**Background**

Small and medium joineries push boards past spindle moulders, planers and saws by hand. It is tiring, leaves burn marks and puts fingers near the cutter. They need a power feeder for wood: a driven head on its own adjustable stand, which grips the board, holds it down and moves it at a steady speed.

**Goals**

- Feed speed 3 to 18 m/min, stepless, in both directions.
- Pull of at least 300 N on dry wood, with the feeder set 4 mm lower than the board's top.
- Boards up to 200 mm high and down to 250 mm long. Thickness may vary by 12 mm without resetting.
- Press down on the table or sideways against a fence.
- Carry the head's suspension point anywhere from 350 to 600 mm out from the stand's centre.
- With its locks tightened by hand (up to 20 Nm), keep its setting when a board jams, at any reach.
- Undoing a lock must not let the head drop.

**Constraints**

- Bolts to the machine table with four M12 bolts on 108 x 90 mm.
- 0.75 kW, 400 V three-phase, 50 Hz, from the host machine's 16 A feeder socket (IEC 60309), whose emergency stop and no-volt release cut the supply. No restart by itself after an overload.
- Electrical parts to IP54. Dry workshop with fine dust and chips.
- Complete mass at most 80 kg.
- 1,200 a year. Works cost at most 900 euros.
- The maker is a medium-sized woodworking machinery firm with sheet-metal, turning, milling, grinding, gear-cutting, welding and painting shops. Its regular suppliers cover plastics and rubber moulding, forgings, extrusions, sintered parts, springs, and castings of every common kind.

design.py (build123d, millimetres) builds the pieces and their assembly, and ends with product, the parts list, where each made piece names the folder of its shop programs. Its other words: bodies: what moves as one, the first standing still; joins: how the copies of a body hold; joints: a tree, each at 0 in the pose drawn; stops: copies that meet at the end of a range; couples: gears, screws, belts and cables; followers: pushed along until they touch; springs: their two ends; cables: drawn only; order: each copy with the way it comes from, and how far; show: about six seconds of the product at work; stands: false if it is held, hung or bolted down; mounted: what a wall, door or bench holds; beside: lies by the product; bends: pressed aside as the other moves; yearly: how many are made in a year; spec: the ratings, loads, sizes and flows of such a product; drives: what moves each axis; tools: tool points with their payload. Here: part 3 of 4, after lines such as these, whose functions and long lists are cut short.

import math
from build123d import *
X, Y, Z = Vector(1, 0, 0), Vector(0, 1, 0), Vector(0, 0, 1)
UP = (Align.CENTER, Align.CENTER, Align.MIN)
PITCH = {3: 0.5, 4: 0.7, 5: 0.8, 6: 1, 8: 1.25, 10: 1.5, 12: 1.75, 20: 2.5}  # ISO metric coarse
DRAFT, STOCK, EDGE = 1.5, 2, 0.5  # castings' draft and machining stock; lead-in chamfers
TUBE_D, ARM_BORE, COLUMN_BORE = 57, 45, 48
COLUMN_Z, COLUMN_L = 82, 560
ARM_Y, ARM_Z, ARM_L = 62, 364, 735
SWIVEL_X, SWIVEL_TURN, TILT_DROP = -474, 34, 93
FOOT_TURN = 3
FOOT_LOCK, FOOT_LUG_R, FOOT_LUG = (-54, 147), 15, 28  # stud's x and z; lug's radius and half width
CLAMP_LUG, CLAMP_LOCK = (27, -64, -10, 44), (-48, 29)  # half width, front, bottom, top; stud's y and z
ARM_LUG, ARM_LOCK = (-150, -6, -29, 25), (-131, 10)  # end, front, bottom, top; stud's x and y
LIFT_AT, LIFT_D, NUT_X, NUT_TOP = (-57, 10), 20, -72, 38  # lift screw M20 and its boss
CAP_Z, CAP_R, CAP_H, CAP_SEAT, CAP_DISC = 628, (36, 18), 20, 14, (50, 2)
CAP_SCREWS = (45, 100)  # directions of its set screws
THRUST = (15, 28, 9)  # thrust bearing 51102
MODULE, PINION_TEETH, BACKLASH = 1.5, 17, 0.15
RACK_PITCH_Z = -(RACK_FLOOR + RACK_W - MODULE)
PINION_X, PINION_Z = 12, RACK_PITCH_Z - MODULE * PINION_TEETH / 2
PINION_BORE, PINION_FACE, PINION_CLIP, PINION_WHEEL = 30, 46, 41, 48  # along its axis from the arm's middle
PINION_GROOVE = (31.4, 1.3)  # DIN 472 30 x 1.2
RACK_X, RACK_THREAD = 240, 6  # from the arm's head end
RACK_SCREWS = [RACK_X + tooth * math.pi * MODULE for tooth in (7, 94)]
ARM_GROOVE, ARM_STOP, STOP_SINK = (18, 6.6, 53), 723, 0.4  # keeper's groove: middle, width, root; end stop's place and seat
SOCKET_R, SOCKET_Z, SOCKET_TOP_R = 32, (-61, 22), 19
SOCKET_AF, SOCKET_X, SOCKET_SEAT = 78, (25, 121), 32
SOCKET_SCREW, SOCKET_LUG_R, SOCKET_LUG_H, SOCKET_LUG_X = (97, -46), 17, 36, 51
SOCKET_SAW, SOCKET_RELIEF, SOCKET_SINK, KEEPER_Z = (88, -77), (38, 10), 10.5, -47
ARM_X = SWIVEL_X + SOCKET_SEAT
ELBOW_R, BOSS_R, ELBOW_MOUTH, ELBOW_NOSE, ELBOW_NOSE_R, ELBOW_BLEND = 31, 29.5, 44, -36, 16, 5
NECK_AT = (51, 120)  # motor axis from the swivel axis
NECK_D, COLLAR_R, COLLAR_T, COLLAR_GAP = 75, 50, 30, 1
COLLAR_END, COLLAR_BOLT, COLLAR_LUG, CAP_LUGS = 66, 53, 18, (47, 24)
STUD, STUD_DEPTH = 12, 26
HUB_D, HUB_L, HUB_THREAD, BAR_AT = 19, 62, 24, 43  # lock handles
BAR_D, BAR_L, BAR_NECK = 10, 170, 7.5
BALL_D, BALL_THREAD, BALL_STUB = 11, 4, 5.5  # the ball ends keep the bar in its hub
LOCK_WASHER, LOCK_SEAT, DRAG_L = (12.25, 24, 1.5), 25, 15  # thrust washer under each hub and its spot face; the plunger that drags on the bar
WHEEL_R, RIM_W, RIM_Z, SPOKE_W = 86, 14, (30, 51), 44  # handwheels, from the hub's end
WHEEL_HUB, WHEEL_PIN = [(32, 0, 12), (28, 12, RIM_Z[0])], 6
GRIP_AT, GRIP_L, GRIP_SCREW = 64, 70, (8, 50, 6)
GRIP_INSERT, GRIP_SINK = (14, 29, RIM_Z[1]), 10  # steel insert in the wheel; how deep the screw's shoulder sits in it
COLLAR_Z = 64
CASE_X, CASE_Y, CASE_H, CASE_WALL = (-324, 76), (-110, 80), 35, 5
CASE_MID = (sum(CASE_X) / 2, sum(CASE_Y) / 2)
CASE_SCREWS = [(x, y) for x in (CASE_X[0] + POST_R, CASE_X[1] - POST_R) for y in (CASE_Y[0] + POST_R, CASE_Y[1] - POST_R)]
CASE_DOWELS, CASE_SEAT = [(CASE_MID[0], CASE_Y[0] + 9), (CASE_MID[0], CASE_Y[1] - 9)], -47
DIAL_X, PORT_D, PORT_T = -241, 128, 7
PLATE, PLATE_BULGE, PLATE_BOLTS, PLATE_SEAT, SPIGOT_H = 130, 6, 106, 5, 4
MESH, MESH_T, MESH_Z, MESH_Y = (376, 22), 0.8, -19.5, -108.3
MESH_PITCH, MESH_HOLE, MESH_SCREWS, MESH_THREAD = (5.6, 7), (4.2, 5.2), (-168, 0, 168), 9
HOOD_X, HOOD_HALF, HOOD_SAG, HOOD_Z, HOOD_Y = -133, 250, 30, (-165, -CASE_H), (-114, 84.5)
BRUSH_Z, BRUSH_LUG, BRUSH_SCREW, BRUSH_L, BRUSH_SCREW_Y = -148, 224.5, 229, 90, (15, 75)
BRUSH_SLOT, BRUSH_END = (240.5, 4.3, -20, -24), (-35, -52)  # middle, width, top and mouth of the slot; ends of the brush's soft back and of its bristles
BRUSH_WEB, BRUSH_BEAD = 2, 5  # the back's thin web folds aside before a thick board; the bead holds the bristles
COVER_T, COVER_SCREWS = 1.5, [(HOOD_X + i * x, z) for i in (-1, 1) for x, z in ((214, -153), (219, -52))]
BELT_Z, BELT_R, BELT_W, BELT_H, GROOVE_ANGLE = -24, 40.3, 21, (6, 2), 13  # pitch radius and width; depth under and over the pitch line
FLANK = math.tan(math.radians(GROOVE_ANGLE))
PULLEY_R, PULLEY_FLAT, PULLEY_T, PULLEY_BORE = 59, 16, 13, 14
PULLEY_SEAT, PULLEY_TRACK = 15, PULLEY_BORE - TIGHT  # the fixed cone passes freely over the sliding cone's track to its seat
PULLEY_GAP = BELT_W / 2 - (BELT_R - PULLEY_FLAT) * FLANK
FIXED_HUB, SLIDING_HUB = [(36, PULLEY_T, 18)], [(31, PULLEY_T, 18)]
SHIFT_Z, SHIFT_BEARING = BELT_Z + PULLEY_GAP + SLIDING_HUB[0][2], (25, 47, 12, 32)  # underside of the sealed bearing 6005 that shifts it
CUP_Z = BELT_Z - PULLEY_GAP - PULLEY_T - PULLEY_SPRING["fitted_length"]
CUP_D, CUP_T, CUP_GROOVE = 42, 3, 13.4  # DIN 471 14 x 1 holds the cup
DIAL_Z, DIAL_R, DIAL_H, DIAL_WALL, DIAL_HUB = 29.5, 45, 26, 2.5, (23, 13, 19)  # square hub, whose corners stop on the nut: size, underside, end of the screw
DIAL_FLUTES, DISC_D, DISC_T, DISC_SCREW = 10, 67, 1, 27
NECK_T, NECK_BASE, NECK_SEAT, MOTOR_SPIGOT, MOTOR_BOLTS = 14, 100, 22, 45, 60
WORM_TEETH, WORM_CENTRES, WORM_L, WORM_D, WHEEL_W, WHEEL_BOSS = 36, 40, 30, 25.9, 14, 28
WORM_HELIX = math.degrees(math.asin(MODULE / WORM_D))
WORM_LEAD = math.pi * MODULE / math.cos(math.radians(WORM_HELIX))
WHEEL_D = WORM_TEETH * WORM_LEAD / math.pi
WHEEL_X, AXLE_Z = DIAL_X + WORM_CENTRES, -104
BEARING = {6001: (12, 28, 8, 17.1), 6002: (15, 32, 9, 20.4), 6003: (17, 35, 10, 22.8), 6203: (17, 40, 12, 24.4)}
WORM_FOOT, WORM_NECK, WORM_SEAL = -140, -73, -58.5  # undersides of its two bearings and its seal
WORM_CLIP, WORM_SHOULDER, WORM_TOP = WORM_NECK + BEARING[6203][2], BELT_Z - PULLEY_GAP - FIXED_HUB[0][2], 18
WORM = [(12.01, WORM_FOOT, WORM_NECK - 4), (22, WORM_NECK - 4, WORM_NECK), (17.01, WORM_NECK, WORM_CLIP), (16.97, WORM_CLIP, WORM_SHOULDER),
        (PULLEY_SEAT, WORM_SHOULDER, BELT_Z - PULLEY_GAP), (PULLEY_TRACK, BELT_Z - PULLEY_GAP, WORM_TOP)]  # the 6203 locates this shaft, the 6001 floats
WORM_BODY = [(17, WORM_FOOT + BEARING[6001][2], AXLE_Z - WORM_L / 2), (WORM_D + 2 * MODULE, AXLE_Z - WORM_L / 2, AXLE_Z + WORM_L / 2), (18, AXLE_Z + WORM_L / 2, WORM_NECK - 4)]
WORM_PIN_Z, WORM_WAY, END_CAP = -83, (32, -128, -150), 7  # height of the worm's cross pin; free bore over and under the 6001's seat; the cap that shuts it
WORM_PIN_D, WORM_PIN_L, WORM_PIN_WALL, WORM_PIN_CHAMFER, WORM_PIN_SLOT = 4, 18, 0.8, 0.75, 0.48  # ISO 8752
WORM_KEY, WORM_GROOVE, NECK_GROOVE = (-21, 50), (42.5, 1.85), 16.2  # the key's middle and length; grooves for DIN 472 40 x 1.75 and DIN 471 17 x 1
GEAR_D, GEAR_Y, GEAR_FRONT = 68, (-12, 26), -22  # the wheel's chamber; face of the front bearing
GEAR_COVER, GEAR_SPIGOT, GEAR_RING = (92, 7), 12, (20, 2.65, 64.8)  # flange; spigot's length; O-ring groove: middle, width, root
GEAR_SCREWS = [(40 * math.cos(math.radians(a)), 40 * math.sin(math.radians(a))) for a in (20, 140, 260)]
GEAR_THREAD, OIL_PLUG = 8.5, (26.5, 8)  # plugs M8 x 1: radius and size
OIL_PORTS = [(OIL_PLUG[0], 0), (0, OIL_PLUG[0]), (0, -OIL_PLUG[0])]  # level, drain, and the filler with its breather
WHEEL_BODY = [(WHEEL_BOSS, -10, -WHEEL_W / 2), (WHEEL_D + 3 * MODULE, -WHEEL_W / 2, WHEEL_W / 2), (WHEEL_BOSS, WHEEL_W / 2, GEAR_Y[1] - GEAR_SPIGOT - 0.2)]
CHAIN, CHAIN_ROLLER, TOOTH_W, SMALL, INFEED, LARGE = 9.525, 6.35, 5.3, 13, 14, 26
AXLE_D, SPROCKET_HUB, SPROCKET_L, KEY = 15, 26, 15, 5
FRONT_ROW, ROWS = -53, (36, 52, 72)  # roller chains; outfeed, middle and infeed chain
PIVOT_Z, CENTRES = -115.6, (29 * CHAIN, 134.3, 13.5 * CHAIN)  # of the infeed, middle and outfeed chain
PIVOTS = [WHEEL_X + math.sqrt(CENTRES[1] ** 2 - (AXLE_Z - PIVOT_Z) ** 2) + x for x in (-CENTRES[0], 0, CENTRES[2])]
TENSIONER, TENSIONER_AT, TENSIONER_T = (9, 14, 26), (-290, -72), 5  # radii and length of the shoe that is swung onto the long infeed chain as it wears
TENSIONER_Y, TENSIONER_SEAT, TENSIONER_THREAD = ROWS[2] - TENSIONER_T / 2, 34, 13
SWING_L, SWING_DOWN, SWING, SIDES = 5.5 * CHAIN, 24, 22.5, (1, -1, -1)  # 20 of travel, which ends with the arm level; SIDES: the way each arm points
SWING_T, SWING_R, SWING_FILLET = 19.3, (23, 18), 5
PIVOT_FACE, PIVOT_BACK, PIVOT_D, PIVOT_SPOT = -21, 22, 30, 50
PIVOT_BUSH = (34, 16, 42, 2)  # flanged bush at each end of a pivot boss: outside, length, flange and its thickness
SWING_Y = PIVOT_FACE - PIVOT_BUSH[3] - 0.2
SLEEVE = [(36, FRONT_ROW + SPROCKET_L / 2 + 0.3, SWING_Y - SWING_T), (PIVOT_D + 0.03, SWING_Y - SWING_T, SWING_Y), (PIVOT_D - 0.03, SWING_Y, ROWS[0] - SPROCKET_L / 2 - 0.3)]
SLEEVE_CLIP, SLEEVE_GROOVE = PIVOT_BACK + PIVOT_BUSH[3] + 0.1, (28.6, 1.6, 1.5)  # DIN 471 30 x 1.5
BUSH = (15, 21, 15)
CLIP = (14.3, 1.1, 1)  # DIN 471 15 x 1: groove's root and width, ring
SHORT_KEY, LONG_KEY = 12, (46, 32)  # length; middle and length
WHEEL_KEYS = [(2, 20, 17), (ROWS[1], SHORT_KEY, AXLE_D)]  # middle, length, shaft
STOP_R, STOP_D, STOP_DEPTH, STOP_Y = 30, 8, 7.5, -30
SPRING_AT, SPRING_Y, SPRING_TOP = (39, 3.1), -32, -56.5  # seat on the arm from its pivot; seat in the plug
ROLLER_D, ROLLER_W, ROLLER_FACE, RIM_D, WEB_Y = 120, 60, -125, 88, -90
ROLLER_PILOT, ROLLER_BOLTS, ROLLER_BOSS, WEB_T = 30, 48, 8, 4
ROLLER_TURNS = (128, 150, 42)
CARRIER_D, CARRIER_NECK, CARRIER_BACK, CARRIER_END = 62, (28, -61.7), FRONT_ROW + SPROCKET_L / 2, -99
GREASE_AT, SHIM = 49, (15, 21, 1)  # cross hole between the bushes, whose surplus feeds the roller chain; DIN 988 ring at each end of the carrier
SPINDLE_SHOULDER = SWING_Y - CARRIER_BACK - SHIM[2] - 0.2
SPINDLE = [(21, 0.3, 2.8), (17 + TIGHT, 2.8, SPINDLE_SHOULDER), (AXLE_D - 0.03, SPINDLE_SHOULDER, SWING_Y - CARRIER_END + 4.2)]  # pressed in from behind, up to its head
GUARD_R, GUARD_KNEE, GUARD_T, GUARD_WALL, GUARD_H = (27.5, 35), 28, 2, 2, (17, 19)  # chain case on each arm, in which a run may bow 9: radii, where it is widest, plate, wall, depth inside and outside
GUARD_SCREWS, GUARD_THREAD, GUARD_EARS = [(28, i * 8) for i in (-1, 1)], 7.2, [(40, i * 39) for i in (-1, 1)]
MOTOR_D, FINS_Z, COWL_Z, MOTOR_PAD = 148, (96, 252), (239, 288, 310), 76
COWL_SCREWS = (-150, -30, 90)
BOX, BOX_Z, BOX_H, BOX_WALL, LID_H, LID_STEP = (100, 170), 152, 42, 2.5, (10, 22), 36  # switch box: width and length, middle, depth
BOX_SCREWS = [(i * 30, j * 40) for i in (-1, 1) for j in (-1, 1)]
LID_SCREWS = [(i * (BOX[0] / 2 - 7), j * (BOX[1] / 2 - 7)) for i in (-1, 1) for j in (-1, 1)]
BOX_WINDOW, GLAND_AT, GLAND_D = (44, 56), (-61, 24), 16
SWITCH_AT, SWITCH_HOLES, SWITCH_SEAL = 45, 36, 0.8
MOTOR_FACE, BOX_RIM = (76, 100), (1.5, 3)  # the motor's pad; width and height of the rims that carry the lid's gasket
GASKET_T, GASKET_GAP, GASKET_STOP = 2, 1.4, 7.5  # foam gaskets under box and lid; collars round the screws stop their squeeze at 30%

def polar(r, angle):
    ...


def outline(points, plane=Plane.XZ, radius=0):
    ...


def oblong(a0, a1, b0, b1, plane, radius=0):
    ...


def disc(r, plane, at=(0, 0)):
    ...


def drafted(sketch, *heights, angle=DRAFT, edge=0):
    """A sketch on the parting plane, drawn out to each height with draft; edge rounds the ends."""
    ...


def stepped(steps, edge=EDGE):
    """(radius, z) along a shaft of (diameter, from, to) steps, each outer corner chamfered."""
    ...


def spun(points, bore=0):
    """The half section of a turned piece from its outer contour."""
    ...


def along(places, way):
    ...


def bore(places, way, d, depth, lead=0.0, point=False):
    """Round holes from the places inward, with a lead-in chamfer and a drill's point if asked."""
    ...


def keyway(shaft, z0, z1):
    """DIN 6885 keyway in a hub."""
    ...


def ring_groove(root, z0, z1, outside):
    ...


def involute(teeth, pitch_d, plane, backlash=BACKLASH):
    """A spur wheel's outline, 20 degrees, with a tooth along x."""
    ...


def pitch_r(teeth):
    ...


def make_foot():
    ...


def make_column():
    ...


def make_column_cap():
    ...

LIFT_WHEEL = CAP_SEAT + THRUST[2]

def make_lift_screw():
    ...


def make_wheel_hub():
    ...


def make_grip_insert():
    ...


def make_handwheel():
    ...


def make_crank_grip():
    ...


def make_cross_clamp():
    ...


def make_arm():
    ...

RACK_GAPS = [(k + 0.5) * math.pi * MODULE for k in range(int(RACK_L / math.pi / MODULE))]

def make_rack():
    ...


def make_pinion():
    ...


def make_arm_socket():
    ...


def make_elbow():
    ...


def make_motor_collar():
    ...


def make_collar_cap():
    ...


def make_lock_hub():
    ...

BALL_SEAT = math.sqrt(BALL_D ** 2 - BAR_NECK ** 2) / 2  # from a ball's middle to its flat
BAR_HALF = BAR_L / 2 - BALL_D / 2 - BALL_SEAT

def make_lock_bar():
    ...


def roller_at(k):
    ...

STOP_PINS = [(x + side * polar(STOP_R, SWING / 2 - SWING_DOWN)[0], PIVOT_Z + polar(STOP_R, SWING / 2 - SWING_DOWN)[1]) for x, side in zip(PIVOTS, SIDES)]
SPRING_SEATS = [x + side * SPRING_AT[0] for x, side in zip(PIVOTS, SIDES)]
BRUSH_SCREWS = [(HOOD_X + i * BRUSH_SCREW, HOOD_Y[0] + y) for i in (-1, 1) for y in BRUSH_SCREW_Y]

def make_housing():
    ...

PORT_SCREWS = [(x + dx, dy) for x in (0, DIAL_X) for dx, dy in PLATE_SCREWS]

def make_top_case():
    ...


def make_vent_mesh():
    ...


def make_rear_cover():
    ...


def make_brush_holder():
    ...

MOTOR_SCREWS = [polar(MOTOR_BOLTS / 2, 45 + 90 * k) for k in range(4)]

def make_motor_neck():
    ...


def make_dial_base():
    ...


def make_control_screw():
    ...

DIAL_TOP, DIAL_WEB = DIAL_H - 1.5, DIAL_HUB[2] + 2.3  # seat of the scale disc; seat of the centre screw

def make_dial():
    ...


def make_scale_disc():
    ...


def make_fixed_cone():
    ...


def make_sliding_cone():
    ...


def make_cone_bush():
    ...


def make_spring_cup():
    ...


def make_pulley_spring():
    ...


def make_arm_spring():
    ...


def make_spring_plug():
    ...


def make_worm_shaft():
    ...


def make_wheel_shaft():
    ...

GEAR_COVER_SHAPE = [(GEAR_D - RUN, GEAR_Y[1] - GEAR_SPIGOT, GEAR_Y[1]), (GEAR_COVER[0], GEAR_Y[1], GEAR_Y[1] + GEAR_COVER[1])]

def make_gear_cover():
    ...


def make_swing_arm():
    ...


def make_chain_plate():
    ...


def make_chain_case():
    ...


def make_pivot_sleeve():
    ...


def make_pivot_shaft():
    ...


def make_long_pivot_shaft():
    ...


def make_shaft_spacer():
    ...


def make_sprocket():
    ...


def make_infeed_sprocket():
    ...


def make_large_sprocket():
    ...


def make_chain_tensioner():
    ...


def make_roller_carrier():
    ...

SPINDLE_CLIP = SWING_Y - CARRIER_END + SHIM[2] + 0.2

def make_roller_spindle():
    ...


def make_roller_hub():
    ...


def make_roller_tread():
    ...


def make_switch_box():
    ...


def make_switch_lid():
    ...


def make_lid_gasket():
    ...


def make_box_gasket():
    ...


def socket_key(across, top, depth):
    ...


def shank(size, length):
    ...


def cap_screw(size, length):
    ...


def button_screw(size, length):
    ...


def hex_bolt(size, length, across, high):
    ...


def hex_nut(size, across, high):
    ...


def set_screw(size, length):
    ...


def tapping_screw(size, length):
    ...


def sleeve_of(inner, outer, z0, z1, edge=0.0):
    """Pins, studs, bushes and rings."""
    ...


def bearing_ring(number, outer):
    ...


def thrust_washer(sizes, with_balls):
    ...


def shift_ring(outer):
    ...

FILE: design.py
def make_pivot_bush():
    outside, length, flange, thick = PIVOT_BUSH
    with BuildPart() as bush:  # the flange's back is at z = 0
        revolve(spun([(flange / 2, -thick), (flange / 2, 0), (outside / 2, 0), (outside / 2, length - thick - 1), (outside / 2 - 0.4, length - thick)], PIVOT_D + 0.02), Axis.Z)
        bore((0, 0, -thick), Z, PIVOT_D + 0.02, 2, 1)
    return bush.part


def make_worm():
    root, r, flank = WORM_D / 2 - 1.25 * MODULE, WORM_D / 2 + MODULE + 0.3, math.tan(math.radians(20))
    start, floor = AXLE_Z - 4 * WORM_LEAD, WORM_LEAD / 4 + BACKLASH / 2 - 1.25 * MODULE * flank
    mouth = floor + (r - root) * flank
    with BuildPart() as worm:
        revolve(spun(stepped(WORM_BODY), WORM[0][0] + 0.01), Axis.Z)
        section = outline([(root, start - floor), (r, start - mouth), (r, start + mouth), (root, start + floor)])
        turn = Solid.sweep(section, Edge.make_helix(WORM_LEAD, WORM_LEAD, WORM_D / 2, (0, 0, start)), is_frenet=True)
        for k in range(8):
            add(Pos(0, 0, k * WORM_LEAD) * turn, mode=Mode.SUBTRACT, clean=False)
        with along((0, 0, WORM_PIN_Z), Y):
            add(sleeve_of(0, WORM_PIN_D, -10, 10), mode=Mode.SUBTRACT, clean=False)
    return worm.part


def make_worm_wheel():
    tip, step = WHEEL_D / 2 + MODULE, 360 / WORM_TEETH
    gaps = disc(tip - 0.02, Plane.XY) - involute(WORM_TEETH, WHEEL_D, Plane.XY, 2 * BACKLASH)
    section = Rot(0, 0, -step / 2) * gaps.faces().sort_by_distance(polar(tip, step / 2))[0]
    worm_axis = Axis((WORM_CENTRES, 0, 0), Y)
    gap = Rot(-WORM_HELIX, 0, 0) * Solid.revolve(section.rotate(worm_axis, -60), 120, worm_axis)
    with BuildPart() as wheel:  # its throat and its teeth wrap round the worm
        revolve(spun(stepped(WHEEL_BODY)), Axis.Z)
        Torus(WORM_CENTRES, WORM_CENTRES - tip + 0.25, mode=Mode.SUBTRACT)
        add([Rot(0, 0, (k + 0.5) * step) * gap for k in range(WORM_TEETH)], mode=Mode.SUBTRACT)
        bore((0, 0, WHEEL_BODY[0][1]), Z, 17.02, 30, EDGE)
        keyway(17, -15, 15)
    return wheel.part


def make_worm_pin():
    with BuildPart() as pin:
        with Locations((0, 0, -WORM_PIN_L / 2)):
            Cylinder(WORM_PIN_D / 2, WORM_PIN_L)
            chamfer(pin.edges().filter_by(GeomType.CIRCLE), WORM_PIN_CHAMFER, 0.5 * WORM_PIN_WALL)
            Cylinder(WORM_PIN_D / 2 - WORM_PIN_WALL, WORM_PIN_L, mode=Mode.SUBTRACT)
        with Locations((0, -WORM_PIN_D / 2, -WORM_PIN_L / 2)):
            Box(WORM_PIN_SLOT, WORM_PIN_D, WORM_PIN_L, mode=Mode.SUBTRACT)
    return pin.part


def make_end_cap():
    with BuildPart() as cap:  # its rubber coat is oversize
        add(sleeve_of(0, BEARING[6001][1] + 0.2, 0, END_CAP, 0.5))
        bore((0, 0, 1.5), Z, BEARING[6001][1] - 3, END_CAP)
    return cap.part


def lip_seal(d, outside):
    with BuildPart() as seal:  # the open side is at +z
        r, o = d / 2, outside / 2 + 0.1  # its rubber coat is oversize
        revolve(outline([(r + 1, 0), (o, 0), (o, 7), (o - 1.5, 7), (o - 1.5, 1.5), (r + 2.2, 1.5), (r + 2.5, 6), (r + 1, 6), (r, 4.8), (r, 4.4), (r + 1, 2)]), Axis.Z)
    return seal.part


def circlip(groove, width, thick, gap):
    """DIN 471, or with a negative width DIN 472."""
    with BuildPart() as clip:
        with BuildSketch():
            radii = sorted((groove / 2, groove / 2 + width))
            Circle(radii[1])
            Circle(radii[0], mode=Mode.SUBTRACT)
            Rectangle(gap, groove, align=(Align.CENTER, Align.MAX), mode=Mode.SUBTRACT)
            eyes = [polar(groove / 2 + 0.8 * width, -90 + i * math.degrees((gap + 1.5 * abs(width)) / (groove + 1.6 * width))) for i in (-1, 1)]
            with Locations(*eyes):
                Circle(0.75 * abs(width))
                Circle(0.35 * abs(width), mode=Mode.SUBTRACT)
        extrude(amount=thick)
    return clip.part


def parallel_key(length):
    with BuildPart() as key:  # on the floor of its seat at x = 0, along z
        with BuildSketch(Plane.YZ):
            SlotOverall(length, KEY, rotation=90)
        extrude(amount=KEY)
    return key.part


def make_grip_screw():
    d, length, thread = GRIP_SCREW
    with BuildPart() as screw:
        revolve(spun([*shank(thread, 11), (d / 2 - 0.015, 0), (d / 2 - 0.015, length), (6.5, length), (6.5, length + 5.5)]), Axis.Z)
        socket_key(4, length + 5.5, 3.3)
    return screw.part


def make_grease_nipple():
    with BuildPart() as nipple:
        add(hex_bolt(6, 5.5, 7, 3))
        revolve(spun([(2.4, 3), (2.2, 6), (3.25, 7.5), (3.25, 8.3), (1.8, 10.5)]), Axis.Z)
        bore((0, 0, -5.5), Z, 2, 16)
    return nipple.part


def make_oil_plug():
    with BuildPart() as plug:
        revolve(spun([*shank(OIL_PLUG[1], 8), (6, 0), (6, 3)]), Axis.Z)
        socket_key(4, 3, 5)
    return plug.part


def make_breather():
    with BuildPart() as breather:
        add(hex_bolt(OIL_PLUG[1], 8, 11, 4))
        revolve(spun([(4.5, 4), (4.5, 6.5), (3, 7.5)]), Axis.Z)  # sintered filter
        bore((0, 0, -8), Z, 3, 12)
    return breather.part


def make_bar_ball():
    with BuildPart() as ball:
        with Locations((0, 0, BALL_SEAT)):
            Sphere(BALL_D / 2)
        split(bisect_by=Plane.XY)
        bore((0, 0, 0), Z, BALL_THREAD, BALL_STUB + 1.5)
    return ball.part


def make_drag_screw():
    with BuildPart() as plunger:
        add(set_screw(6, DRAG_L - 0.5))
        with Locations((0, 0, 1.75 - DRAG_L)):
            Sphere(1.75)
    return plunger.part


def make_o_ring():
    with BuildPart() as ring:
        Torus(GEAR_RING[2] / 2 + 1, 1)
    return ring.part


def make_brush_back():
    with BuildPart() as back:
        x, _, top, mouth = BRUSH_SLOT
        web, bead, end = BRUSH_WEB / 2, BRUSH_BEAD / 2, BRUSH_END[0]
        side = lambda i: [(x + i * 2, top), (x + i * 2, mouth + 1), (x + i * web, mouth), (x + i * web, end + 5.5), (x + i * bead, end + 4), (x + i * bead, end)]
        extrude(outline(side(1) + side(-1)[::-1]), amount=BRUSH_L / 2, both=True)
    return back.part


def make_brush():
    with BuildPart() as brush:
        x, (root, tip) = BRUSH_SLOT[0], BRUSH_END
        side = lambda i: [(x + i * 2, root), (x + i * 1.4, root - 1.5), (x + 1.5 + i * 2.6, tip)]
        extrude(outline(side(1) + side(-1)[::-1]), amount=BRUSH_L / 2 - 1, both=True)
        with Locations(*[(x, 4 * k - 42, root - 10) for k in range(22)]):  # tufts
            Box(12, 0.5, 15, mode=Mode.SUBTRACT)
    return brush.part


def make_belt():
    with BuildPart() as belt:
        under, over = BELT_H
        edge = lambda dr, i: (BELT_R + dr, i * (BELT_W / 2 + dr * FLANK))
        section = [edge(-under, -1), edge(over, -1), edge(over, 1), edge(-under, 1)]
        for x, i in ((0, 1), (DIAL_X, -1)):
            face = outline([(-i * r, z) for r, z in section], Plane.YZ.offset(x))
            revolve(face, Axis((x, 0, 0), Z), 180)
            extrude(face, amount=-DIAL_X, dir=(-i, 0, 0))
    return belt.part


def chain_path(n1, n2, centres):
    """Links, slope of the runs in degrees, and the lengths of a run and of the second wrap in pitches."""
    a = math.asin((pitch_r(n1) - pitch_r(n2)) / centres)
    run, wrap = centres * math.cos(a) / CHAIN, n2 * (0.5 - a / math.pi)
    return round(2 * run + wrap + n1 * (0.5 + a / math.pi)), math.degrees(a), run, wrap


def chain_phase(n1, n2, centres, turn):
    """With a gap of the first sprocket at turn: how far the pins are moved on, and where the second has a gap."""
    _, a, run, _ = chain_path(n1, n2, centres)
    shift = (90 - a - turn) * n1 / 360 % 1
    return shift, 90 - a - (shift - run) % 1 * 360 / n2


def roller_chain(n1, n2, centres, turn):
    links, a, run, wrap = chain_path(n1, n2, centres)
    first, second = (lambda angle: Vector(polar(pitch_r(n1), angle))), (lambda angle: Vector(polar(pitch_r(n2), angle)) + X * centres)
    pins = []
    for k in range(links):
        s = k + chain_phase(n1, n2, centres, turn)[0]
        if s < run:
            pins.append(first(90 - a) + Vector(polar(s * CHAIN, -a)))
        elif s < run + wrap:
            pins.append(second(90 - a - (s - run) * 360 / n2))
        elif s < 2 * run + wrap:
            pins.append(second(a - 90) - Vector(polar((s - run - wrap) * CHAIN, a)))
        else:
            pins.append(first(a - 90 - (s - 2 * run - wrap) * 360 / n1))
    kinds = []
    for inside, outside, pin, pin_l in ((2.86, 4.26, CHAIN_ROLLER, 5.72), (4.3, 5.36, 3.28, 13.5)):
        with BuildPart() as kind:
            with BuildSketch(Plane.XY.offset(inside), Plane.XY.offset(-outside)):
                SlotCenterToCenter(CHAIN, 8.26)
            extrude(amount=outside - inside)
            with GridLocations(CHAIN, 0, 2, 1):
                Cylinder(pin / 2, pin_l)
                if not kinds:
                    Cylinder(1.75, 10, mode=Mode.SUBTRACT)
        kinds.append(kind.solid())
    places = [Location((p + q) / 2, (0, 0, math.degrees(math.atan2(q.Y - p.Y, q.X - p.X)))) for p, q in zip(pins, pins[1:] + pins[:1])]
    return Part(Compound([kinds[k % 2].moved(place) for k, place in enumerate(places)]).wrapped)


TERMINALS, TERMINAL_H, EARTH = [(x, 6) for x in (-13, 0, 13)], 10, (0, -14)  # on the motor's pad, as seen from the switch box


def make_motor_frame():
    with BuildPart() as frame:
        r, (low, high) = MOTOR_D / 2, FINS_Z
        with BuildSketch(Plane.XY.offset(low)):
            Circle(r - 9)
            with PolarLocations(r - 5.5, 40):
                Rectangle(11, 3)
        extrude(amount=high - low)
        for a in COWL_SCREWS:
            extrude(oblong(-6, 6, COWL_Z[0] + 1, high, Plane.YZ.rotated((0, 0, a)).offset(r - 10)), amount=9.8)
            bore((*polar(r, a), COWL_Z[0] + 7), -Vector(polar(1, a)), 4, 10)
        pad = Plane((0, MOTOR_PAD, BOX_Z), x_dir=-X, z_dir=Y)
        extrude(oblong(*(i * size / 2 for size in MOTOR_FACE for i in (-1, 1)), pad), amount=-24)
        extrude(oblong(-20, 20, -2, 20, pad), amount=TERMINAL_H)  # terminal board
        with Locations(*[pad.location * Pos(x, y, TERMINAL_H) for x, y in TERMINALS]):
            Cylinder(2, 6, align=UP)
        bore([pad.from_local_coords(p) for p in (*BOX_SCREWS, EARTH)], -Y, 4, 11)
        label = Plane.YZ.offset(-r - 1.5)  # rating plate and its two rivets
        extrude(oblong(-18, 18, 155, 211, label, 3), amount=5)
        for z in (160, 206):
            add(drafted(disc(2.3, label, (0, z)), -1.4, angle=25))
        bore((0, 0, 0), Z, 19.2, high)
        bore((0, 0, low + 14), Z, 72, high - low - 28)
    return frame.part


def make_motor_shield():
    with BuildPart() as shield:
        r, low = MOTOR_D / 2, FINS_Z[0]
        revolve(spun([(MOTOR_SPIGOT / 2 - 0.02, COLLAR_Z - 3), (MOTOR_SPIGOT / 2 - 0.02, COLLAR_Z), (NECK_BASE / 2, COLLAR_Z), (r - 13, low - 18), (r - 8, low - 7), (r - 3, low - 6), (r - 3, low)], 19.2), Axis.Z)
        bore([(*p, COLLAR_Z) for p in MOTOR_SCREWS], Z, 6, 16)
    return shield.part


def make_motor_rotor():
    with BuildPart() as rotor:
        shoulder = BELT_Z + PULLEY_GAP + FIXED_HUB[0][2]
        revolve(spun(stepped([(PULLEY_TRACK, CUP_Z - CUP_T - 2.6, BELT_Z + PULLEY_GAP), (PULLEY_SEAT, BELT_Z + PULLEY_GAP, shoulder), (19, shoulder, FINS_Z[0] + 30), (70, FINS_Z[0] + 30, FINS_Z[1] - 30), (19, FINS_Z[1] - 30, FINS_Z[1] + 8), (36, FINS_Z[1] + 8, COWL_Z[1])])), Axis.Z)
        with Locations((0, 0, FINS_Z[1] + 21)):
            with PolarLocations(40, 7):
                Box(48, 2.5, 24)  # fan
        with Locations((PULLEY_BORE / 2 - 3, 0, -33)):
            add(parallel_key(56))
        ring_groove(CUP_GROOVE, CUP_Z - CUP_T - CLIP[1], CUP_Z - CUP_T, PULLEY_BORE + 1)
    return rotor.part


def make_motor_cowl():
    with BuildPart() as cowl:
        r, (low, knee, top) = MOTOR_D / 2, COWL_Z
        revolve(outline([(r + 0.1, low), (r + 1.3, low), (r + 1.3, knee), (r - 12, top - 2), (r - 16, top), (0, top), (0, top - 1.2), (r - 16.3, top - 1.2), (r - 12.8, top - 3), (r + 0.1, knee - 0.4)]), Axis.Z)
        with BuildSketch(Plane.XY.offset(top)):  # air grille
            with Locations(*[(10 * i + 5, 10 * j + 5) for i in range(-5, 5) for j in range(-5, 5) if 17 < math.hypot(10 * i + 5, 10 * j + 5) < 50]):
                Rectangle(7, 7)
        extrude(amount=-2, mode=Mode.SUBTRACT)
        for a in COWL_SCREWS:
            bore((*polar(r + 2, a), low + 7), -Vector(polar(1, a)), 4.2, 4)
    return cowl.part


def make_switch_plate():
    with BuildPart() as plate:
        extrude(oblong(-24, 24, -24, 24, Plane.XY, 3), amount=5)
        bore((0, 0, 0), Z, 8, 5)
        with GridLocations(SWITCH_HOLES, SWITCH_HOLES, 2, 2):
            Cylinder(2.1, 12, mode=Mode.SUBTRACT)
        with BuildSketch(Plane.XY.offset(5)):  # marks of the positions 1-0-2
            with PolarLocations(19, 3, 30, 180):
                Rectangle(3, 1)
        extrude(amount=-0.4, mode=Mode.SUBTRACT)
    return plate.part


def make_switch_seal():
    with BuildPart() as seal:  # between plate and lid, with a lip on the spindle; drawn before it is squeezed
        extrude(oblong(-24, 24, -24, 24, Plane.XY.offset(-0.1), 3), amount=SWITCH_SEAL + 0.2)
        bore((0, 0, -1), Z, 5.7, 3)
        with GridLocations(SWITCH_HOLES, SWITCH_HOLES, 2, 2):
            Cylinder(2, 4, mode=Mode.SUBTRACT)
    return seal.part


STAGES = [-BOX_WALL - 23.1 - 9.6 * k for k in range(3)]  # middles of the switch's three poles
POLE = (48, 7, 3)  # a pole from terminal to terminal

def make_switch_contact():
    with BuildPart() as pole:
        Box(*POLE)
        Box(POLE[1], 2 * POLE[1], POLE[2])
    return pole.part


def make_switch_spindle():
    with BuildPart() as spindle:
        revolve(spun(stepped([(11.9, -BOX_WALL - 9.95, -BOX_WALL - 6.05), (5.9, -BOX_WALL - 6.05, 15 + SWITCH_SEAL)], 0.3)), Axis.Z)
    return spindle.part


def make_switch_body():
    contact = make_switch_contact()
    with BuildPart() as body:
        extrude(oblong(-21.5, 21.5, -21.5, 21.5, Plane.XY.offset(-BOX_WALL), 4), amount=-18)
        for z in STAGES:
            extrude(oblong(-21.5, 21.5, -20, 20, Plane.XY.offset(z), 2), amount=4.5, both=True)
        extrude(oblong(-18, 18, -18, 18, Plane.XY.offset(-BOX_WALL), 3), amount=-48.8)
        with Locations(*[(0, 0, z) for z in STAGES]):
            add(contact, mode=Mode.SUBTRACT)
        bore((0, 0, -BOX_WALL), -Z, 6, 6)
        bore((0, 0, -BOX_WALL - 6), -Z, 12, 4)
        with GridLocations(SWITCH_HOLES, SWITCH_HOLES, 2, 2):
            Cylinder(2, 2 * (BOX_WALL + 12), mode=Mode.SUBTRACT)
    return body.part


def make_switch_knob():
    with BuildPart() as knob:
        revolve(spun([(14.5, 5.2), (14.5, 8.3)]), Axis.Z)
        with BuildSketch(Plane.XY.offset(8.3)):
            SlotOverall(34, 8, rotation=90)
        extrude(amount=17, taper=3)
        bore((0, 0, 15), -Z, 5.88, 10)
    return knob.part


def make_gland():
    with BuildPart() as gland:
        add(hex_bolt(GLAND_D, 9, 19, 5.5))
        revolve(spun([(8, 5.5), (8, 7), (10, 7), (10, 16), (8.5, 20), (6, 22)]), Axis.Z)
        bore((0, 0, -9), Z, 9, 31)
    return gland.part


def make_ring_terminal():
    with BuildPart() as tag:
        with BuildSketch():
            Circle(4)
            Rectangle(10, 4, align=(Align.MIN, Align.CENTER))
            Circle(2.15, mode=Mode.SUBTRACT)
        extrude(amount=0.8)
        with Locations((13, 0, 2.4)):
            Cylinder(2.4, 9, rotation=(0, 90, 0))
    return tag.part


def make_plug():
    with BuildPart() as plug:  # IEC 60309, 16 A, 3P + E
        revolve(spun([(9, 0), (13, 4), (14, 26), (25, 44), (27, 88), (24.5, 88), (24.5, 125)]), Axis.Z)
        bore((0, 0, 125), -Z, 45, 36)
        with Locations((0, 0, 89)):
            with PolarLocations(10.5, 4):
                Cylinder(2.5, 34, align=UP)
    return plug.part


# ---- Where everything lies
def frame(at, z, x=None):
    return Plane(at, x_dir=x, z_dir=z).location


def across(x, y, z, turn=0, back=False):
    """On an axis that runs front to back: the piece's z to the front (or back), its x at turn as seen from the front."""
    return frame((x, y, z), Y if back else -Y, (polar(1, turn)[0], 0, polar(1, turn)[1]))


FOOT = Rot(0, 0, FOOT_TURN)
CAP = Pos(0, 0, CAP_Z)
LIFT = CAP * Pos(*LIFT_AT) * Rot(0, 0, -50)
LIFT_HANDWHEEL = CAP * Pos(*LIFT_AT, LIFT_WHEEL) * Rot(0, 0, 33)
CLAMP = Pos(0, 0, ARM_Z)
ARM = Pos(ARM_X, ARM_Y, ARM_Z)
PINION_TURN = 90 - math.degrees(min((ARM_X + RACK_X + x - PINION_X for x in RACK_GAPS), key=abs) / (MODULE * PINION_TEETH / 2))
REACH = CLAMP * across(PINION_X, ARM_Y, PINION_Z, PINION_TURN, True)
REACH_HANDWHEEL = CLAMP * across(PINION_X, ARM_Y + PINION_WHEEL, PINION_Z, -45, True)
SOCKET = Pos(SWIVEL_X, ARM_Y, ARM_Z)
ELBOW = SOCKET * Pos(0, 0, -TILT_DROP) * Rot(0, 0, SWIVEL_TURN)
COLLAR = ELBOW * Pos(*NECK_AT)
HEAD = COLLAR * Pos(0, 0, -COLLAR_Z)
LOCKS = {  # seat of the hub's washer, how far the bar is slid, and how far the stud stands out
    "swing": (FOOT * frame((FOOT_LOCK[0], FOOT_LUG, FOOT_LOCK[1]), Y, Z), 13, 18),
    "lift": (CLAMP * frame((CLAMP_LUG[0], *CLAMP_LOCK), X, Z), -3, 19),
    "reach": (CLAMP * frame((*ARM_LOCK, ARM_LUG[3]), Z, X), -30, 19),
    "swivel": (SOCKET * Pos(0, 0, SOCKET_Z[1]) * Rot(0, 0, 6), 4, 19),
    "tilt": (ELBOW * across(0, ELBOW_NOSE, 0, 55), -22, 20),
    "skew": (COLLAR * across(-COLLAR_BOLT, CAP_LUGS[0], -COLLAR_T / 2, 0, True), 15, 20),
}
STUDS = [place * Pos(0, 0, out) for place, _, out in LOCKS.values()]
HUBS = [place * Pos(0, 0, LOCK_WASHER[2]) for place, _, _ in LOCKS.values()]
BARS = [hub * frame((slid, 0, BAR_AT + 0.1), X) for hub, (_, slid, _) in zip(HUBS, LOCKS.values())]
WORM_AXIS = HEAD * Pos(DIAL_X, 0, 0)
WHEEL_TURN = 180
WHEEL_AXIS = HEAD * across(WHEEL_X, 0, AXLE_Z, WHEEL_TURN, True)
GEARBOX = HEAD * across(WHEEL_X, 0, AXLE_Z, 0, True)
TERMINAL_PAD = HEAD * frame((0, MOTOR_PAD, BOX_Z), Y, -X)
SWITCH_BOX = TERMINAL_PAD * Pos(0, 0, GASKET_GAP)
LID = SWITCH_BOX * Pos(0, 0, BOX_H + GASKET_GAP)
SWITCH = LID * Pos(0, SWITCH_AT, LID_H[1])
SWITCH_FRONT = SWITCH * Pos(0, 0, SWITCH_SEAL)
GLANDS = [SWITCH_BOX * frame((i * (BOX[0] / 2 - 0.15), *GLAND_AT), X * i, Y) for i in (-1, 1)]
PLUG = frame((-560, 400, 27), Vector(polar(1, 180)))

# Each chain: first sprocket's x and z, row, heading, teeth of both sprockets, centres, and the turn of the first sprocket
MIDDLE_CHAIN = (WHEEL_X, AXLE_Z, ROWS[1], math.degrees(math.asin((PIVOT_Z - AXLE_Z) / CENTRES[1])), SMALL, LARGE, CENTRES[1], WHEEL_TURN)
driven_turn = lambda x, z, row, heading, n1, n2, centres, turn: heading + chain_phase(n1, n2, centres, turn - heading)[1]
CHAINS = [(PIVOTS[1], PIVOT_Z, ROWS[2], 180, INFEED, INFEED, CENTRES[0], driven_turn(*MIDDLE_CHAIN)), MIDDLE_CHAIN, (PIVOTS[1], PIVOT_Z, ROWS[0], 0, SMALL, SMALL, CENTRES[2], driven_turn(*MIDDLE_CHAIN))]
PIVOT_TURNS = [driven_turn(*chain) for chain in CHAINS]
HEADINGS = [90 - side * (90 + SWING_DOWN) for side in SIDES]
CHAINS += [(x, PIVOT_Z, FRONT_ROW, heading, SMALL, SMALL, SWING_L, turn) for x, heading, turn in zip(PIVOTS, HEADINGS, PIVOT_TURNS)]
CHAIN_AT = [HEAD * across(x, row, z, heading) for x, z, row, heading, *_ in CHAINS]
TENSIONER_DROP = TENSIONER_AT[1] - (PIVOT_Z + pitch_r(INFEED) + CHAIN_ROLLER / 2 + TENSIONER[1])
SHOE = HEAD * across(TENSIONER_AT[0], TENSIONER_Y, TENSIONER_AT[1], -math.degrees(math.asin(TENSIONER_DROP / TENSIONER[2])), True)
PIVOT_AXES = [HEAD * across(x, 0, PIVOT_Z, turn, True) for x, turn in zip(PIVOTS, PIVOT_TURNS)]
SWINGS = [HEAD * across(x, SWING_Y, PIVOT_Z, heading) for x, heading in zip(PIVOTS, HEADINGS)]
SPINDLES = [place * Pos(SWING_L, 0, 0) for place in SWINGS]
ROLLERS = [HEAD * across(roller_at(k)[0], WEB_Y, roller_at(k)[1], seen - math.remainder(seen - driven_turn(*CHAINS[3 + k]), 360 / SMALL)) for k, seen in enumerate(ROLLER_TURNS)]
CARRIERS = [place * Pos(0, 0, WEB_Y - FRONT_ROW) for place in ROLLERS]
BRUSHES = [HEAD * Pos(HOOD_X, HOOD_Y[0] + BRUSH_L / 2, BRUSH_Z) * Rot(0, 0, a) for a in (180, 0)]
SPROCKETS = [*[(axis, FRONT_ROW) for axis in PIVOT_AXES], *[(axis, ROWS[0]) for axis in PIVOT_AXES[1:]], (WHEEL_AXIS, ROWS[1])]
INFEED_SPROCKETS = [(axis, ROWS[2]) for axis in PIVOT_AXES[:2]]
BEARINGS = {6001: WORM_AXIS * Pos(0, 0, WORM_FOOT), 6203: WORM_AXIS * Pos(0, 0, WORM_NECK), 6002: GEARBOX * Pos(0, 0, GEAR_FRONT), 6003: GEARBOX * Pos(0, 0, GEAR_COVER_SHAPE[0][1])}
FLIP = Rot(180, 0, 0)
SLIDING_CONES = [HEAD * Pos(0, 0, BELT_Z - PULLEY_GAP) * FLIP, WORM_AXIS * Pos(0, 0, BELT_Z + PULLEY_GAP)]
PORTS = [GEARBOX * Pos(*p, GEAR_COVER_SHAPE[1][2]) for p in OIL_PORTS]


def chain(k):
    *_, heading, n1, n2, centres, turn = CHAINS[k]
    return CHAIN_AT[k] * roller_chain(n1, n2, centres, turn - heading)


def keyed(axis, middle, shaft):
    return axis * Pos(shaft / 2 - 3, 0, middle)


if __name__ == "__main__":
    lock_hub, lock_bar, handwheel, wheel_hub, grip_insert = make_lock_hub(), make_lock_bar(), make_handwheel(), make_wheel_hub(), make_grip_insert()
    fixed_cone, sliding_cone, cone_bush, sprocket, infeed_sprocket = make_fixed_cone(), make_sliding_cone(), make_cone_bush(), make_sprocket(), make_infeed_sprocket()
    long_pivot_shaft, pivot_bush, spring_plug, sleeve_clip = make_long_pivot_shaft(), make_pivot_bush(), make_spring_plug(), circlip(SLEEVE_GROOVE[0], 3.5, SLEEVE_GROOVE[2], 5)
    bar_ball, lock_washer, oil_plug, plug_ring = make_bar_ball(), sleeve_of(*LOCK_WASHER[:2], 0, LOCK_WASHER[2]), make_oil_plug(), sleeve_of(8.2, 11.4, 0, 1)
    swing_arm, sleeve, spindle, carrier, arm_spring = make_swing_arm(), make_pivot_sleeve(), make_roller_spindle(), make_roller_carrier(), make_arm_spring()
    roller_hub, tread, holder, brush_back, brush, nipple, gland = make_roller_hub(), make_roller_tread(), make_brush_holder(), make_brush_back(), make_brush(), make_grease_nipple(), make_gland()
    short_stud, long_stud, drag_screw, cap_set_screw = sleeve_of(0, STUD, -70, 0, 0.6), sleeve_of(0, STUD, -90, 0, 0.6), make_drag_screw(), set_screw(8, 8)
    wheel_pin, dowel, stop_pin, bush = sleeve_of(3, 5, -15, 15, 0.5), sleeve_of(0, 6, 0, 20, 0.5), sleeve_of(0, STOP_D, 0, 24, 0.5), sleeve_of(BUSH[0] + 0.02, BUSH[1], 0, BUSH[2], 0.4)
    rack_screw, case_screw, plate_screw, motor_screw = cap_screw(4, 8), cap_screw(8, 25), cap_screw(6, 12), cap_screw(6, 55)
    keeper_screw, gear_screw, small_screw, cover_screw, mesh_screw = cap_screw(6, 20), cap_screw(5, 14), cap_screw(4, 12), button_screw(5, 10), button_screw(3, 6)
    cowl_screw, switch_screw, disc_screw, lid_screw, roller_bolt = button_screw(4, 8), button_screw(4, 16), tapping_screw(2.9, 9.5), tapping_screw(4.2, 25), hex_bolt(8, 20, 13, 5.3)
    clip, short_key, gland_nut = circlip(CLIP[0], 2.2, CLIP[2], 3.3), parallel_key(SHORT_KEY), hex_nut(GLAND_D, 22, 5)
    chain_plate, chain_case, guard_screw, shim = make_chain_plate(), make_chain_case(), button_screw(4, 8), sleeve_of(SHIM[0] + 0.05, SHIM[1], 0, SHIM[2])
    tag, terminal_nut, pole = make_ring_terminal(), hex_nut(4, 7, 3.2), make_switch_contact()
    assembly = Compound(children=[
        FOOT * make_foot(),  # Foot-1
        Pos(0, 0, COLUMN_Z) * make_column(),  # Column-1
        CAP * make_column_cap(),  # Column cap-1
        *[CAP * frame((*polar(TUBE_D / 2 + 8, a), CAP_SEAT / 2), Vector(polar(1, a))) * cap_set_screw for a in CAP_SCREWS],  # Cap set screw
        LIFT * Pos(0, 0, CAP_SEAT) * thrust_washer(THRUST, True),  # Thrust bearing seat-1
        LIFT * Pos(0, 0, CAP_SEAT) * thrust_washer(THRUST, False),  # Thrust bearing washer-1
        LIFT * make_lift_screw(),  # Lift screw-1
        *[place * wheel_hub for place in (LIFT * Pos(0, 0, LIFT_WHEEL), REACH * Pos(0, 0, PINION_WHEEL))],  # Wheel hub
        *[place * handwheel for place in (LIFT_HANDWHEEL, REACH_HANDWHEEL)],  # Handwheel
        *[place * frame((0, 0, z + WHEEL_PIN), Y) * wheel_pin for place, z in ((LIFT, LIFT_WHEEL), (REACH, PINION_WHEEL))],  # Wheel pin
        LIFT_HANDWHEEL * Pos(GRIP_AT, 0, RIM_Z[1] + 0.2) * make_crank_grip(),  # Crank grip-1
        LIFT_HANDWHEEL * Pos(GRIP_AT, 0, RIM_Z[1] - GRIP_SINK) * make_grip_screw(),  # Grip screw-1
        *[place * Pos(GRIP_AT, 0, 0) * grip_insert for place in (LIFT_HANDWHEEL, REACH_HANDWHEEL)],  # Grip insert
        CLAMP * make_cross_clamp(),  # Cross clamp-1
        REACH * make_pinion(),  # Pinion-1
        REACH * Pos(0, 0, PINION_CLIP) * circlip(PINION_GROOVE[0], -3, 1.2, 5.5),  # Pinion circlip-1
        ARM * make_arm(),  # Arm-1
        ARM * Pos(RACK_X, 0, RACK_PITCH_Z) * make_rack(),  # Rack-1
        *[ARM * Pos(x, 0, -ARM_BORE / 2 - 0.5) * rack_screw for x in RACK_SCREWS],  # Rack screw
        ARM * frame((ARM_STOP, TUBE_D / 2 - STOP_SINK, 0), Y) * cap_screw(5, 6),  # Arm end stop-1
        SOCKET * make_arm_socket(),  # Arm socket-1
        SOCKET * Pos(*SOCKET_SCREW, SOCKET_LUG_H - SOCKET_SINK) * cap_screw(10, 45),  # Clamp screw-1
        SOCKET * Pos(SOCKET_SEAT + ARM_GROOVE[0], 0, KEEPER_Z) * FLIP * keeper_screw,  # Keeper screw-1
        ELBOW * make_elbow(),  # Elbow-1
        COLLAR * make_motor_collar(),  # Motor collar-1
        COLLAR * make_collar_cap(),  # Collar cap-1
        COLLAR * frame((COLLAR_BOLT, CAP_LUGS[1], -COLLAR_T / 2), Y) * cap_screw(10, 40),  # Collar screw-1
        *[place * short_stud for place in STUDS[:3]],  # Short stud
        *[place * long_stud for place in STUDS[3:]],  # Long stud
        *[place * lock_washer for place, _, _ in LOCKS.values()],  # Lock washer
        *[place * lock_hub for place in HUBS],  # Lock hub
        *[place * lock_bar for place in BARS],  # Lock bar
        *[place * end * Pos(0, 0, BAR_HALF) * bar_ball for place in BARS for end in (Location(), FLIP)],  # Bar ball
        *[place * Pos(0, 0, BAR_AT + 0.1 - BAR_D / 2 - DRAG_L) * FLIP * drag_screw for place in HUBS],  # Drag screw
        HEAD * make_housing(),  # Housing-1
        HEAD * make_top_case(),  # Top case-1
        *[HEAD * Pos(x, y, CASE_SEAT) * FLIP * case_screw for x, y in CASE_SCREWS],  # Case screw
        *[HEAD * Pos(x, y, -CASE_H - 11) * dowel for x, y in CASE_DOWELS],  # Case dowel
        HEAD * across(CASE_MID[0], MESH_Y, MESH_Z) * make_vent_mesh(),  # Vent mesh-1
        *[HEAD * across(CASE_MID[0] + x, MESH_Y - MESH_T, MESH_Z) * mesh_screw for x in MESH_SCREWS],  # Mesh screw
        HEAD * make_rear_cover(),  # Rear cover-1
        *[HEAD * frame((x, HOOD_Y[1] + COVER_T, z), Y) * cover_screw for x, z in COVER_SCREWS],  # Cover screw
        *[place * holder for place in BRUSHES],  # Brush holder
        *[place * brush_back for place in BRUSHES],  # Brush back
        *[place * brush for place in BRUSHES],  # Brush
        *[HEAD * Pos(x, y, BRUSH_Z - 6) * FLIP * small_screw for x, y in BRUSH_SCREWS],  # Holder screw
        HEAD * make_motor_neck(),  # Motor neck-1
        WORM_AXIS * make_dial_base(),  # Dial base-1
        *[HEAD * Pos(x, y, PLATE_SEAT) * plate_screw for x, y in PORT_SCREWS],  # Plate screw
        HEAD * make_motor_frame(),  # Motor frame-1
        HEAD * make_motor_shield(),  # Motor shield-1
        HEAD * make_motor_rotor(),  # Motor rotor-1
        HEAD * make_motor_cowl(),  # Motor cowl-1
        *[HEAD * frame((*polar(MOTOR_D / 2 + 1.3, a), COWL_Z[0] + 7), Vector(polar(1, a))) * cowl_screw for a in COWL_SCREWS],  # Cowl screw
        *[HEAD * Pos(x, y, NECK_SEAT) * FLIP * motor_screw for x, y in MOTOR_SCREWS],  # Motor screw
        SWITCH_BOX * Pos(0, 0, -(GASKET_GAP + GASKET_T) / 2) * make_box_gasket(),  # Box gasket-1
        SWITCH_BOX * make_switch_box(),  # Switch box-1
        *[SWITCH_BOX * Pos(x, y, 3) * small_screw for x, y in BOX_SCREWS],  # Box screw
        TERMINAL_PAD * Pos(*EARTH) * tag,  # Earth tag-1
        TERMINAL_PAD * Pos(*EARTH, 0.8) * sleeve_of(4.3, 8, 0, 0.5),  # Earth washer-1
        TERMINAL_PAD * Pos(*EARTH, 1.3) * cap_screw(4, 8),  # Earth screw-1
        *[TERMINAL_PAD * Pos(x, y, TERMINAL_H) * Rot(0, 0, 90) * tag for x, y in TERMINALS],  # Phase tag
        *[TERMINAL_PAD * Pos(x, y, TERMINAL_H + 0.8) * terminal_nut for x, y in TERMINALS],  # Terminal nut
        LID * Pos(0, 0, -(GASKET_GAP + GASKET_T) / 2) * make_lid_gasket(),  # Lid gasket-1
        LID * make_switch_lid(),  # Switch lid-1
        *[LID * Pos(x, y, LID_H[0]) * lid_screw for x, y in LID_SCREWS],  # Lid screw
        SWITCH * make_switch_body(),  # Switch body-1
        *[SWITCH * Pos(0, 0, z) * pole for z in STAGES],  # Switch contact
        SWITCH * make_switch_spindle(),  # Switch spindle-1
        SWITCH * make_switch_seal(),  # Switch seal-1
        SWITCH_FRONT * make_switch_plate(),  # Switch plate-1
        SWITCH_FRONT * make_switch_knob(),  # Switch knob-1
        *[SWITCH_FRONT * Pos(i * SWITCH_HOLES / 2, j * SWITCH_HOLES / 2, 5) * switch_screw for i in (-1, 1) for j in (-1, 1)],  # Switch screw
        *[place * gland for place in GLANDS],  # Gland
        *[place * Pos(0, 0, -BOX_WALL - 5.4) * Rot(0, 0, 30) * gland_nut for place in GLANDS],  # Gland nut
        GLANDS[1] * sleeve_of(0, 9.1, 8, 23, 0.5),  # Gland blank-1
        PLUG * make_plug(),  # Mains plug-1
        HEAD * Pos(0, 0, BELT_Z + PULLEY_GAP) * fixed_cone,  # Fixed cone-1
        *[place * sliding_cone for place in SLIDING_CONES],  # Sliding cone
        *[place * cone_bush for place in SLIDING_CONES],  # Cone bush
        HEAD * Pos(0, 0, CUP_Z) * make_pulley_spring(),  # Pulley spring-1
        HEAD * Pos(0, 0, CUP_Z) * make_spring_cup(),  # Spring cup-1
        HEAD * Pos(0, 0, CUP_Z - CUP_T - CLIP[2]) * circlip(CUP_GROOVE, 2.1, CLIP[2], 3.1),  # Cup circlip-1
        HEAD * Pos(0, 0, BELT_Z) * make_belt(),  # Belt-1
        WORM_AXIS * Pos(0, 0, BELT_Z - PULLEY_GAP) * FLIP * fixed_cone,  # Fixed cone-2
        WORM_AXIS * make_control_screw(),  # Control screw-1
        WORM_AXIS * Pos(0, 0, DIAL_Z) * make_dial(),  # Dial-1
        WORM_AXIS * Pos(0, 0, DIAL_Z + DIAL_WEB) * button_screw(5, 10),  # Dial screw-1
        WORM_AXIS * Pos(0, 0, DIAL_Z + DIAL_TOP) * make_scale_disc(),  # Scale disc-1
        *[WORM_AXIS * Pos(0, i * DISC_SCREW, DIAL_Z + DIAL_TOP + DISC_T) * disc_screw for i in (-1, 1)],  # Disc screw
        WORM_AXIS * make_worm_shaft(),  # Worm shaft-1
        WORM_AXIS * make_worm(),  # Worm-1
        WORM_AXIS * frame((0, WORM_PIN_L / 2, WORM_PIN_Z), Y, Z) * make_worm_pin(),  # Worm pin-1
        WORM_AXIS * Pos(0, 0, WORM_CLIP) * circlip(NECK_GROOVE, 2.3, CLIP[2], 3.4),  # Neck circlip-1
        WORM_AXIS * Pos(0, 0, WORM_FOOT - END_CAP - 0.3) * make_end_cap(),  # End cap-1
        keyed(WORM_AXIS, WORM_KEY[0], PULLEY_BORE) * parallel_key(WORM_KEY[1]),  # Pulley key-1
        WORM_AXIS * Pos(0, 0, WORM_CLIP) * circlip(WORM_GROOVE[0], -3.9, 1.75, 7),  # Worm circlip-1
        WORM_AXIS * Pos(0, 0, WORM_SEAL + 7) * FLIP * lip_seal(17, 40),  # Worm seal-1
        BEARINGS[6001] * bearing_ring(6001, True),  # Bearing 6001 outer-1
        BEARINGS[6001] * bearing_ring(6001, False),  # Bearing 6001 inner-1
        BEARINGS[6203] * bearing_ring(6203, True),  # Bearing 6203 outer-1
        BEARINGS[6203] * bearing_ring(6203, False),  # Bearing 6203 inner-1
        WORM_AXIS * Pos(0, 0, SHIFT_Z) * shift_ring(True),  # Shift bearing outer-1
        WORM_AXIS * Pos(0, 0, SHIFT_Z) * shift_ring(False),  # Shift bearing inner-1
        BEARINGS[6002] * bearing_ring(6002, True),  # Bearing 6002 outer-1
        BEARINGS[6002] * bearing_ring(6002, False),  # Bearing 6002 inner-1
        BEARINGS[6003] * bearing_ring(6003, True),  # Bearing 6003 outer-1
        BEARINGS[6003] * bearing_ring(6003, False),  # Bearing 6003 inner-1
        WHEEL_AXIS * make_wheel_shaft(),  # Wheel shaft-1
        WHEEL_AXIS * make_worm_wheel(),  # Worm wheel-1
        keyed(WHEEL_AXIS, WHEEL_KEYS[0][0], WHEEL_KEYS[0][2]) * parallel_key(WHEEL_KEYS[0][1]),  # Wheel key-1
        GEARBOX * make_gear_cover(),  # Gear cover-1
        GEARBOX * Pos(0, 0, GEAR_RING[0]) * make_o_ring(),  # Cover O-ring-1
        GEARBOX * Pos(0, 0, GEAR_COVER_SHAPE[1][2] - 0.5) * FLIP * lip_seal(17, 30),  # Wheel seal-1
        *[GEARBOX * Pos(x, -z, GEAR_COVER_SHAPE[1][2]) * gear_screw for x, z in GEAR_SCREWS],  # Gear cover screw
        *[place * plug_ring for place in PORTS],  # Plug ring
        *[place * Pos(0, 0, 1) * oil_plug for place in PORTS[:2]],  # Oil plug
        PORTS[2] * Pos(0, 0, 1) * make_breather(),  # Breather-1
        *[place * swing_arm for place in SWINGS],  # Swing arm
        *[HEAD * frame((x, STOP_Y, z), Y) * stop_pin for x, z in STOP_PINS],  # Stop pin
        *[HEAD * Pos(x, SPRING_Y, PIVOT_Z + SPRING_AT[1]) * arm_spring for x in SPRING_SEATS],  # Arm spring
        *[HEAD * Pos(x, SPRING_Y, 0) * spring_plug for x in SPRING_SEATS],  # Spring plug
        *[axis * end * pivot_bush for end in (Pos(0, 0, PIVOT_FACE), Pos(0, 0, PIVOT_BACK) * FLIP) for axis in PIVOT_AXES],  # Pivot bush
        *[axis * Pos(0, 0, SLEEVE_CLIP) * sleeve_clip for axis in PIVOT_AXES],  # Sleeve circlip
        *[axis * sleeve for axis in PIVOT_AXES],  # Pivot sleeve
        *[axis * Pos(0, 0, y) * bush for y in (SLEEVE[0][1], SLEEVE[-1][2] - BUSH[2]) for axis in PIVOT_AXES],  # Bush
        *[place * Pos(0, 0, z) * bush for z in (FRONT_ROW - CARRIER_BACK, FRONT_ROW - CARRIER_END - BUSH[2]) for place in CARRIERS],  # Bush
        *[axis * long_pivot_shaft for axis in PIVOT_AXES[:2]],  # Long pivot shaft
        PIVOT_AXES[2] * make_pivot_shaft(),  # Pivot shaft-1
        PIVOT_AXES[0] * make_shaft_spacer(),  # Shaft spacer-1
        *[axis * Pos(0, 0, row) * sprocket for axis, row in SPROCKETS],  # Sprocket
        *[axis * Pos(0, 0, row) * infeed_sprocket for axis, row in INFEED_SPROCKETS],  # Infeed sprocket
        PIVOT_AXES[1] * Pos(0, 0, ROWS[1]) * make_large_sprocket(),  # Large sprocket-1
        *[keyed(axis, row, AXLE_D) * short_key for axis, row in (*SPROCKETS[:3], *INFEED_SPROCKETS, *SPROCKETS[4:])],  # Short key
        keyed(PIVOT_AXES[1], LONG_KEY[0], AXLE_D) * parallel_key(LONG_KEY[1]),  # Long key-1
        SHOE * make_chain_tensioner(),  # Chain tensioner-1
        SHOE * Pos(0, 0, TENSIONER_T) * cap_screw(6, 16),  # Tensioner screw-1
        *[axis * Pos(0, 0, FRONT_ROW - SPROCKET_L / 2 - CLIP[2]) * clip for axis in PIVOT_AXES],  # Circlip
        *[axis * Pos(0, 0, row + SPROCKET_L / 2) * clip for axis, row in (*INFEED_SPROCKETS, *SPROCKETS[4:])],  # Circlip
        *[place * Pos(0, 0, SPINDLE_CLIP) * clip for place in SPINDLES],  # Circlip
        chain(0),  # Infeed chain-1
        chain(1),  # Middle chain-1
        chain(2),  # Outfeed chain-1
        chain(3),  # First roller chain-1
        chain(4),  # Second roller chain-1
        chain(5),  # Third roller chain-1
        *[place * Pos(0, 0, SWING_T) * chain_plate for place in SWINGS],  # Chain plate
        *[place * Pos(*p, SWING_T + GUARD_T) * guard_screw for place in SWINGS for p in GUARD_SCREWS],  # Chain plate screw
        *[place * Pos(0, 0, SWING_T + GUARD_T) * chain_case for place in SWINGS],  # Chain case
        *[place * Pos(*p, SWING_T + 2 * GUARD_T) * mesh_screw for place in SWINGS for p in GUARD_EARS],  # Chain case screw
        *[place * spindle for place in SPINDLES],  # Roller spindle
        *[place * Pos(0, 0, z) * shim for z in (SPINDLE_CLIP - SHIM[2], SPINDLE_SHOULDER) for place in SPINDLES],  # Shim ring
        *[place * Pos(0, 0, SPINDLE[-1][2]) * nipple for place in SPINDLES],  # Grease nipple
        *[place * carrier for place in CARRIERS],  # Roller carrier
        *[place * roller_hub for place in ROLLERS],  # Roller hub
        *[place * tread for place in ROLLERS],  # Roller tread
        *[place * Pos(i * ROLLER_BOLTS / 2, 0, ROLLER_BOSS) * roller_bolt for place in ROLLERS for i in (-1, 1)],  # Roller bolt
    ])


# ---- The product
def n(name, *numbers):
    return [f"{name}-{k}" for k in numbers or (1,)]


def first(count, name):
    return n(name, *range(1, count + 1))


def at(place, *point):
    return [round(v, 4) for v in (place * Pos(*point or (0, 0, 0))).position]


def way(place, direction=Z):
    return [round(v, 6) for v in (place * Pos(direction)).position - place.position]


def joint(name, kind, on, moves, place, direction=Z, **more):
    return {"name": name, "type": kind, "on": on, "moves": moves, "at": at(place), "axis": way(place, direction), **more}


def put(copies, place=Location(), direction=Z, travel=60, **more):
    return {"put": [copies] if isinstance(copies, str) else copies, "from": way(place, direction), "travel": travel, **more}


def group(name, base, *steps):
    return {"group": name, "steps": [{"put": [base] if isinstance(base, str) else base}, *steps]}


def made(name, material, finish, **more):
    return {name: {"folder": name.lower().replace(" ", "_"), "material": material, "finish": finish, **more}}


def bought(name, what, finish=None, material=None, **more):
    return {name: {"bought": what, **({"finish": finish} if finish else {}), **({"material": material} if material else {}), **more}}


def thread(male, d, start, end, pitch=None):
    return {"male": male, "d": d, "pitch": pitch or PITCH[d], "from": list(start), "to": list(end)}


def rings(number):
    return [f"Bearing {number} outer-1", f"Bearing {number} inner-1"]


IRON, CAST, STEEL, TOUGH, FREE = "cast iron", "aluminium A356", "steel C45", "alloy steel 42CrMo4", "free-cutting steel 11SMnPb30"
PALE, DARK, SLATE, BLACK, BRIGHT = "#d4d4d0 paint", "#3a444d paint", "#565b66 paint", "black plastic", "ground steel"
MOTOR = "three-phase induction motor 0.75 kW, 1400 rpm, 400 V, 1.9 A, IP54, with self-holding thermal protector in the winding and lengthened shaft, 15 and 14 mm, with key and circlip groove"
CAM_SWITCH = "reversing cam switch 16 A 400 V, forward-off-reverse, 3-pole, with sealed 48 mm square plate (IP65) and screw terminals"
WORM_SET = "worm gear set, 40 mm centres, 36 : 1, module 1.5, 35 N m: bored worm, case-hardened and ground, and throated CuSn12 wheel"
SHIFTER = "deep-groove ball bearing 6005-2RSL (25 / 47 / 12) with low-friction seals, greased for life"
BRUSH = "flexible strip brush 90 x 31, nylon bristles in a rubber back with a 2 mm web and a 4 mm tongue"
GLAND = "M16 x 1.5 polyamide cable gland for 5 to 10 mm"
CHAIN_NAMES = ["Infeed chain", "Middle chain", "Outfeed chain", "First roller chain", "Second roller chain", "Third roller chain"]
PIVOT_SHAFTS = ["Long pivot shaft-1", "Long pivot shaft-2", "Pivot shaft-1"]
REAR_KEYS = [n("Short key", 4), n("Long key") + n("Short key", 5), n("Short key", 6)]

REAR_WHEELS = [["Infeed sprocket-1"], ["Sprocket-4", "Large sprocket-1", "Infeed sprocket-2"], ["Sprocket-5"]]
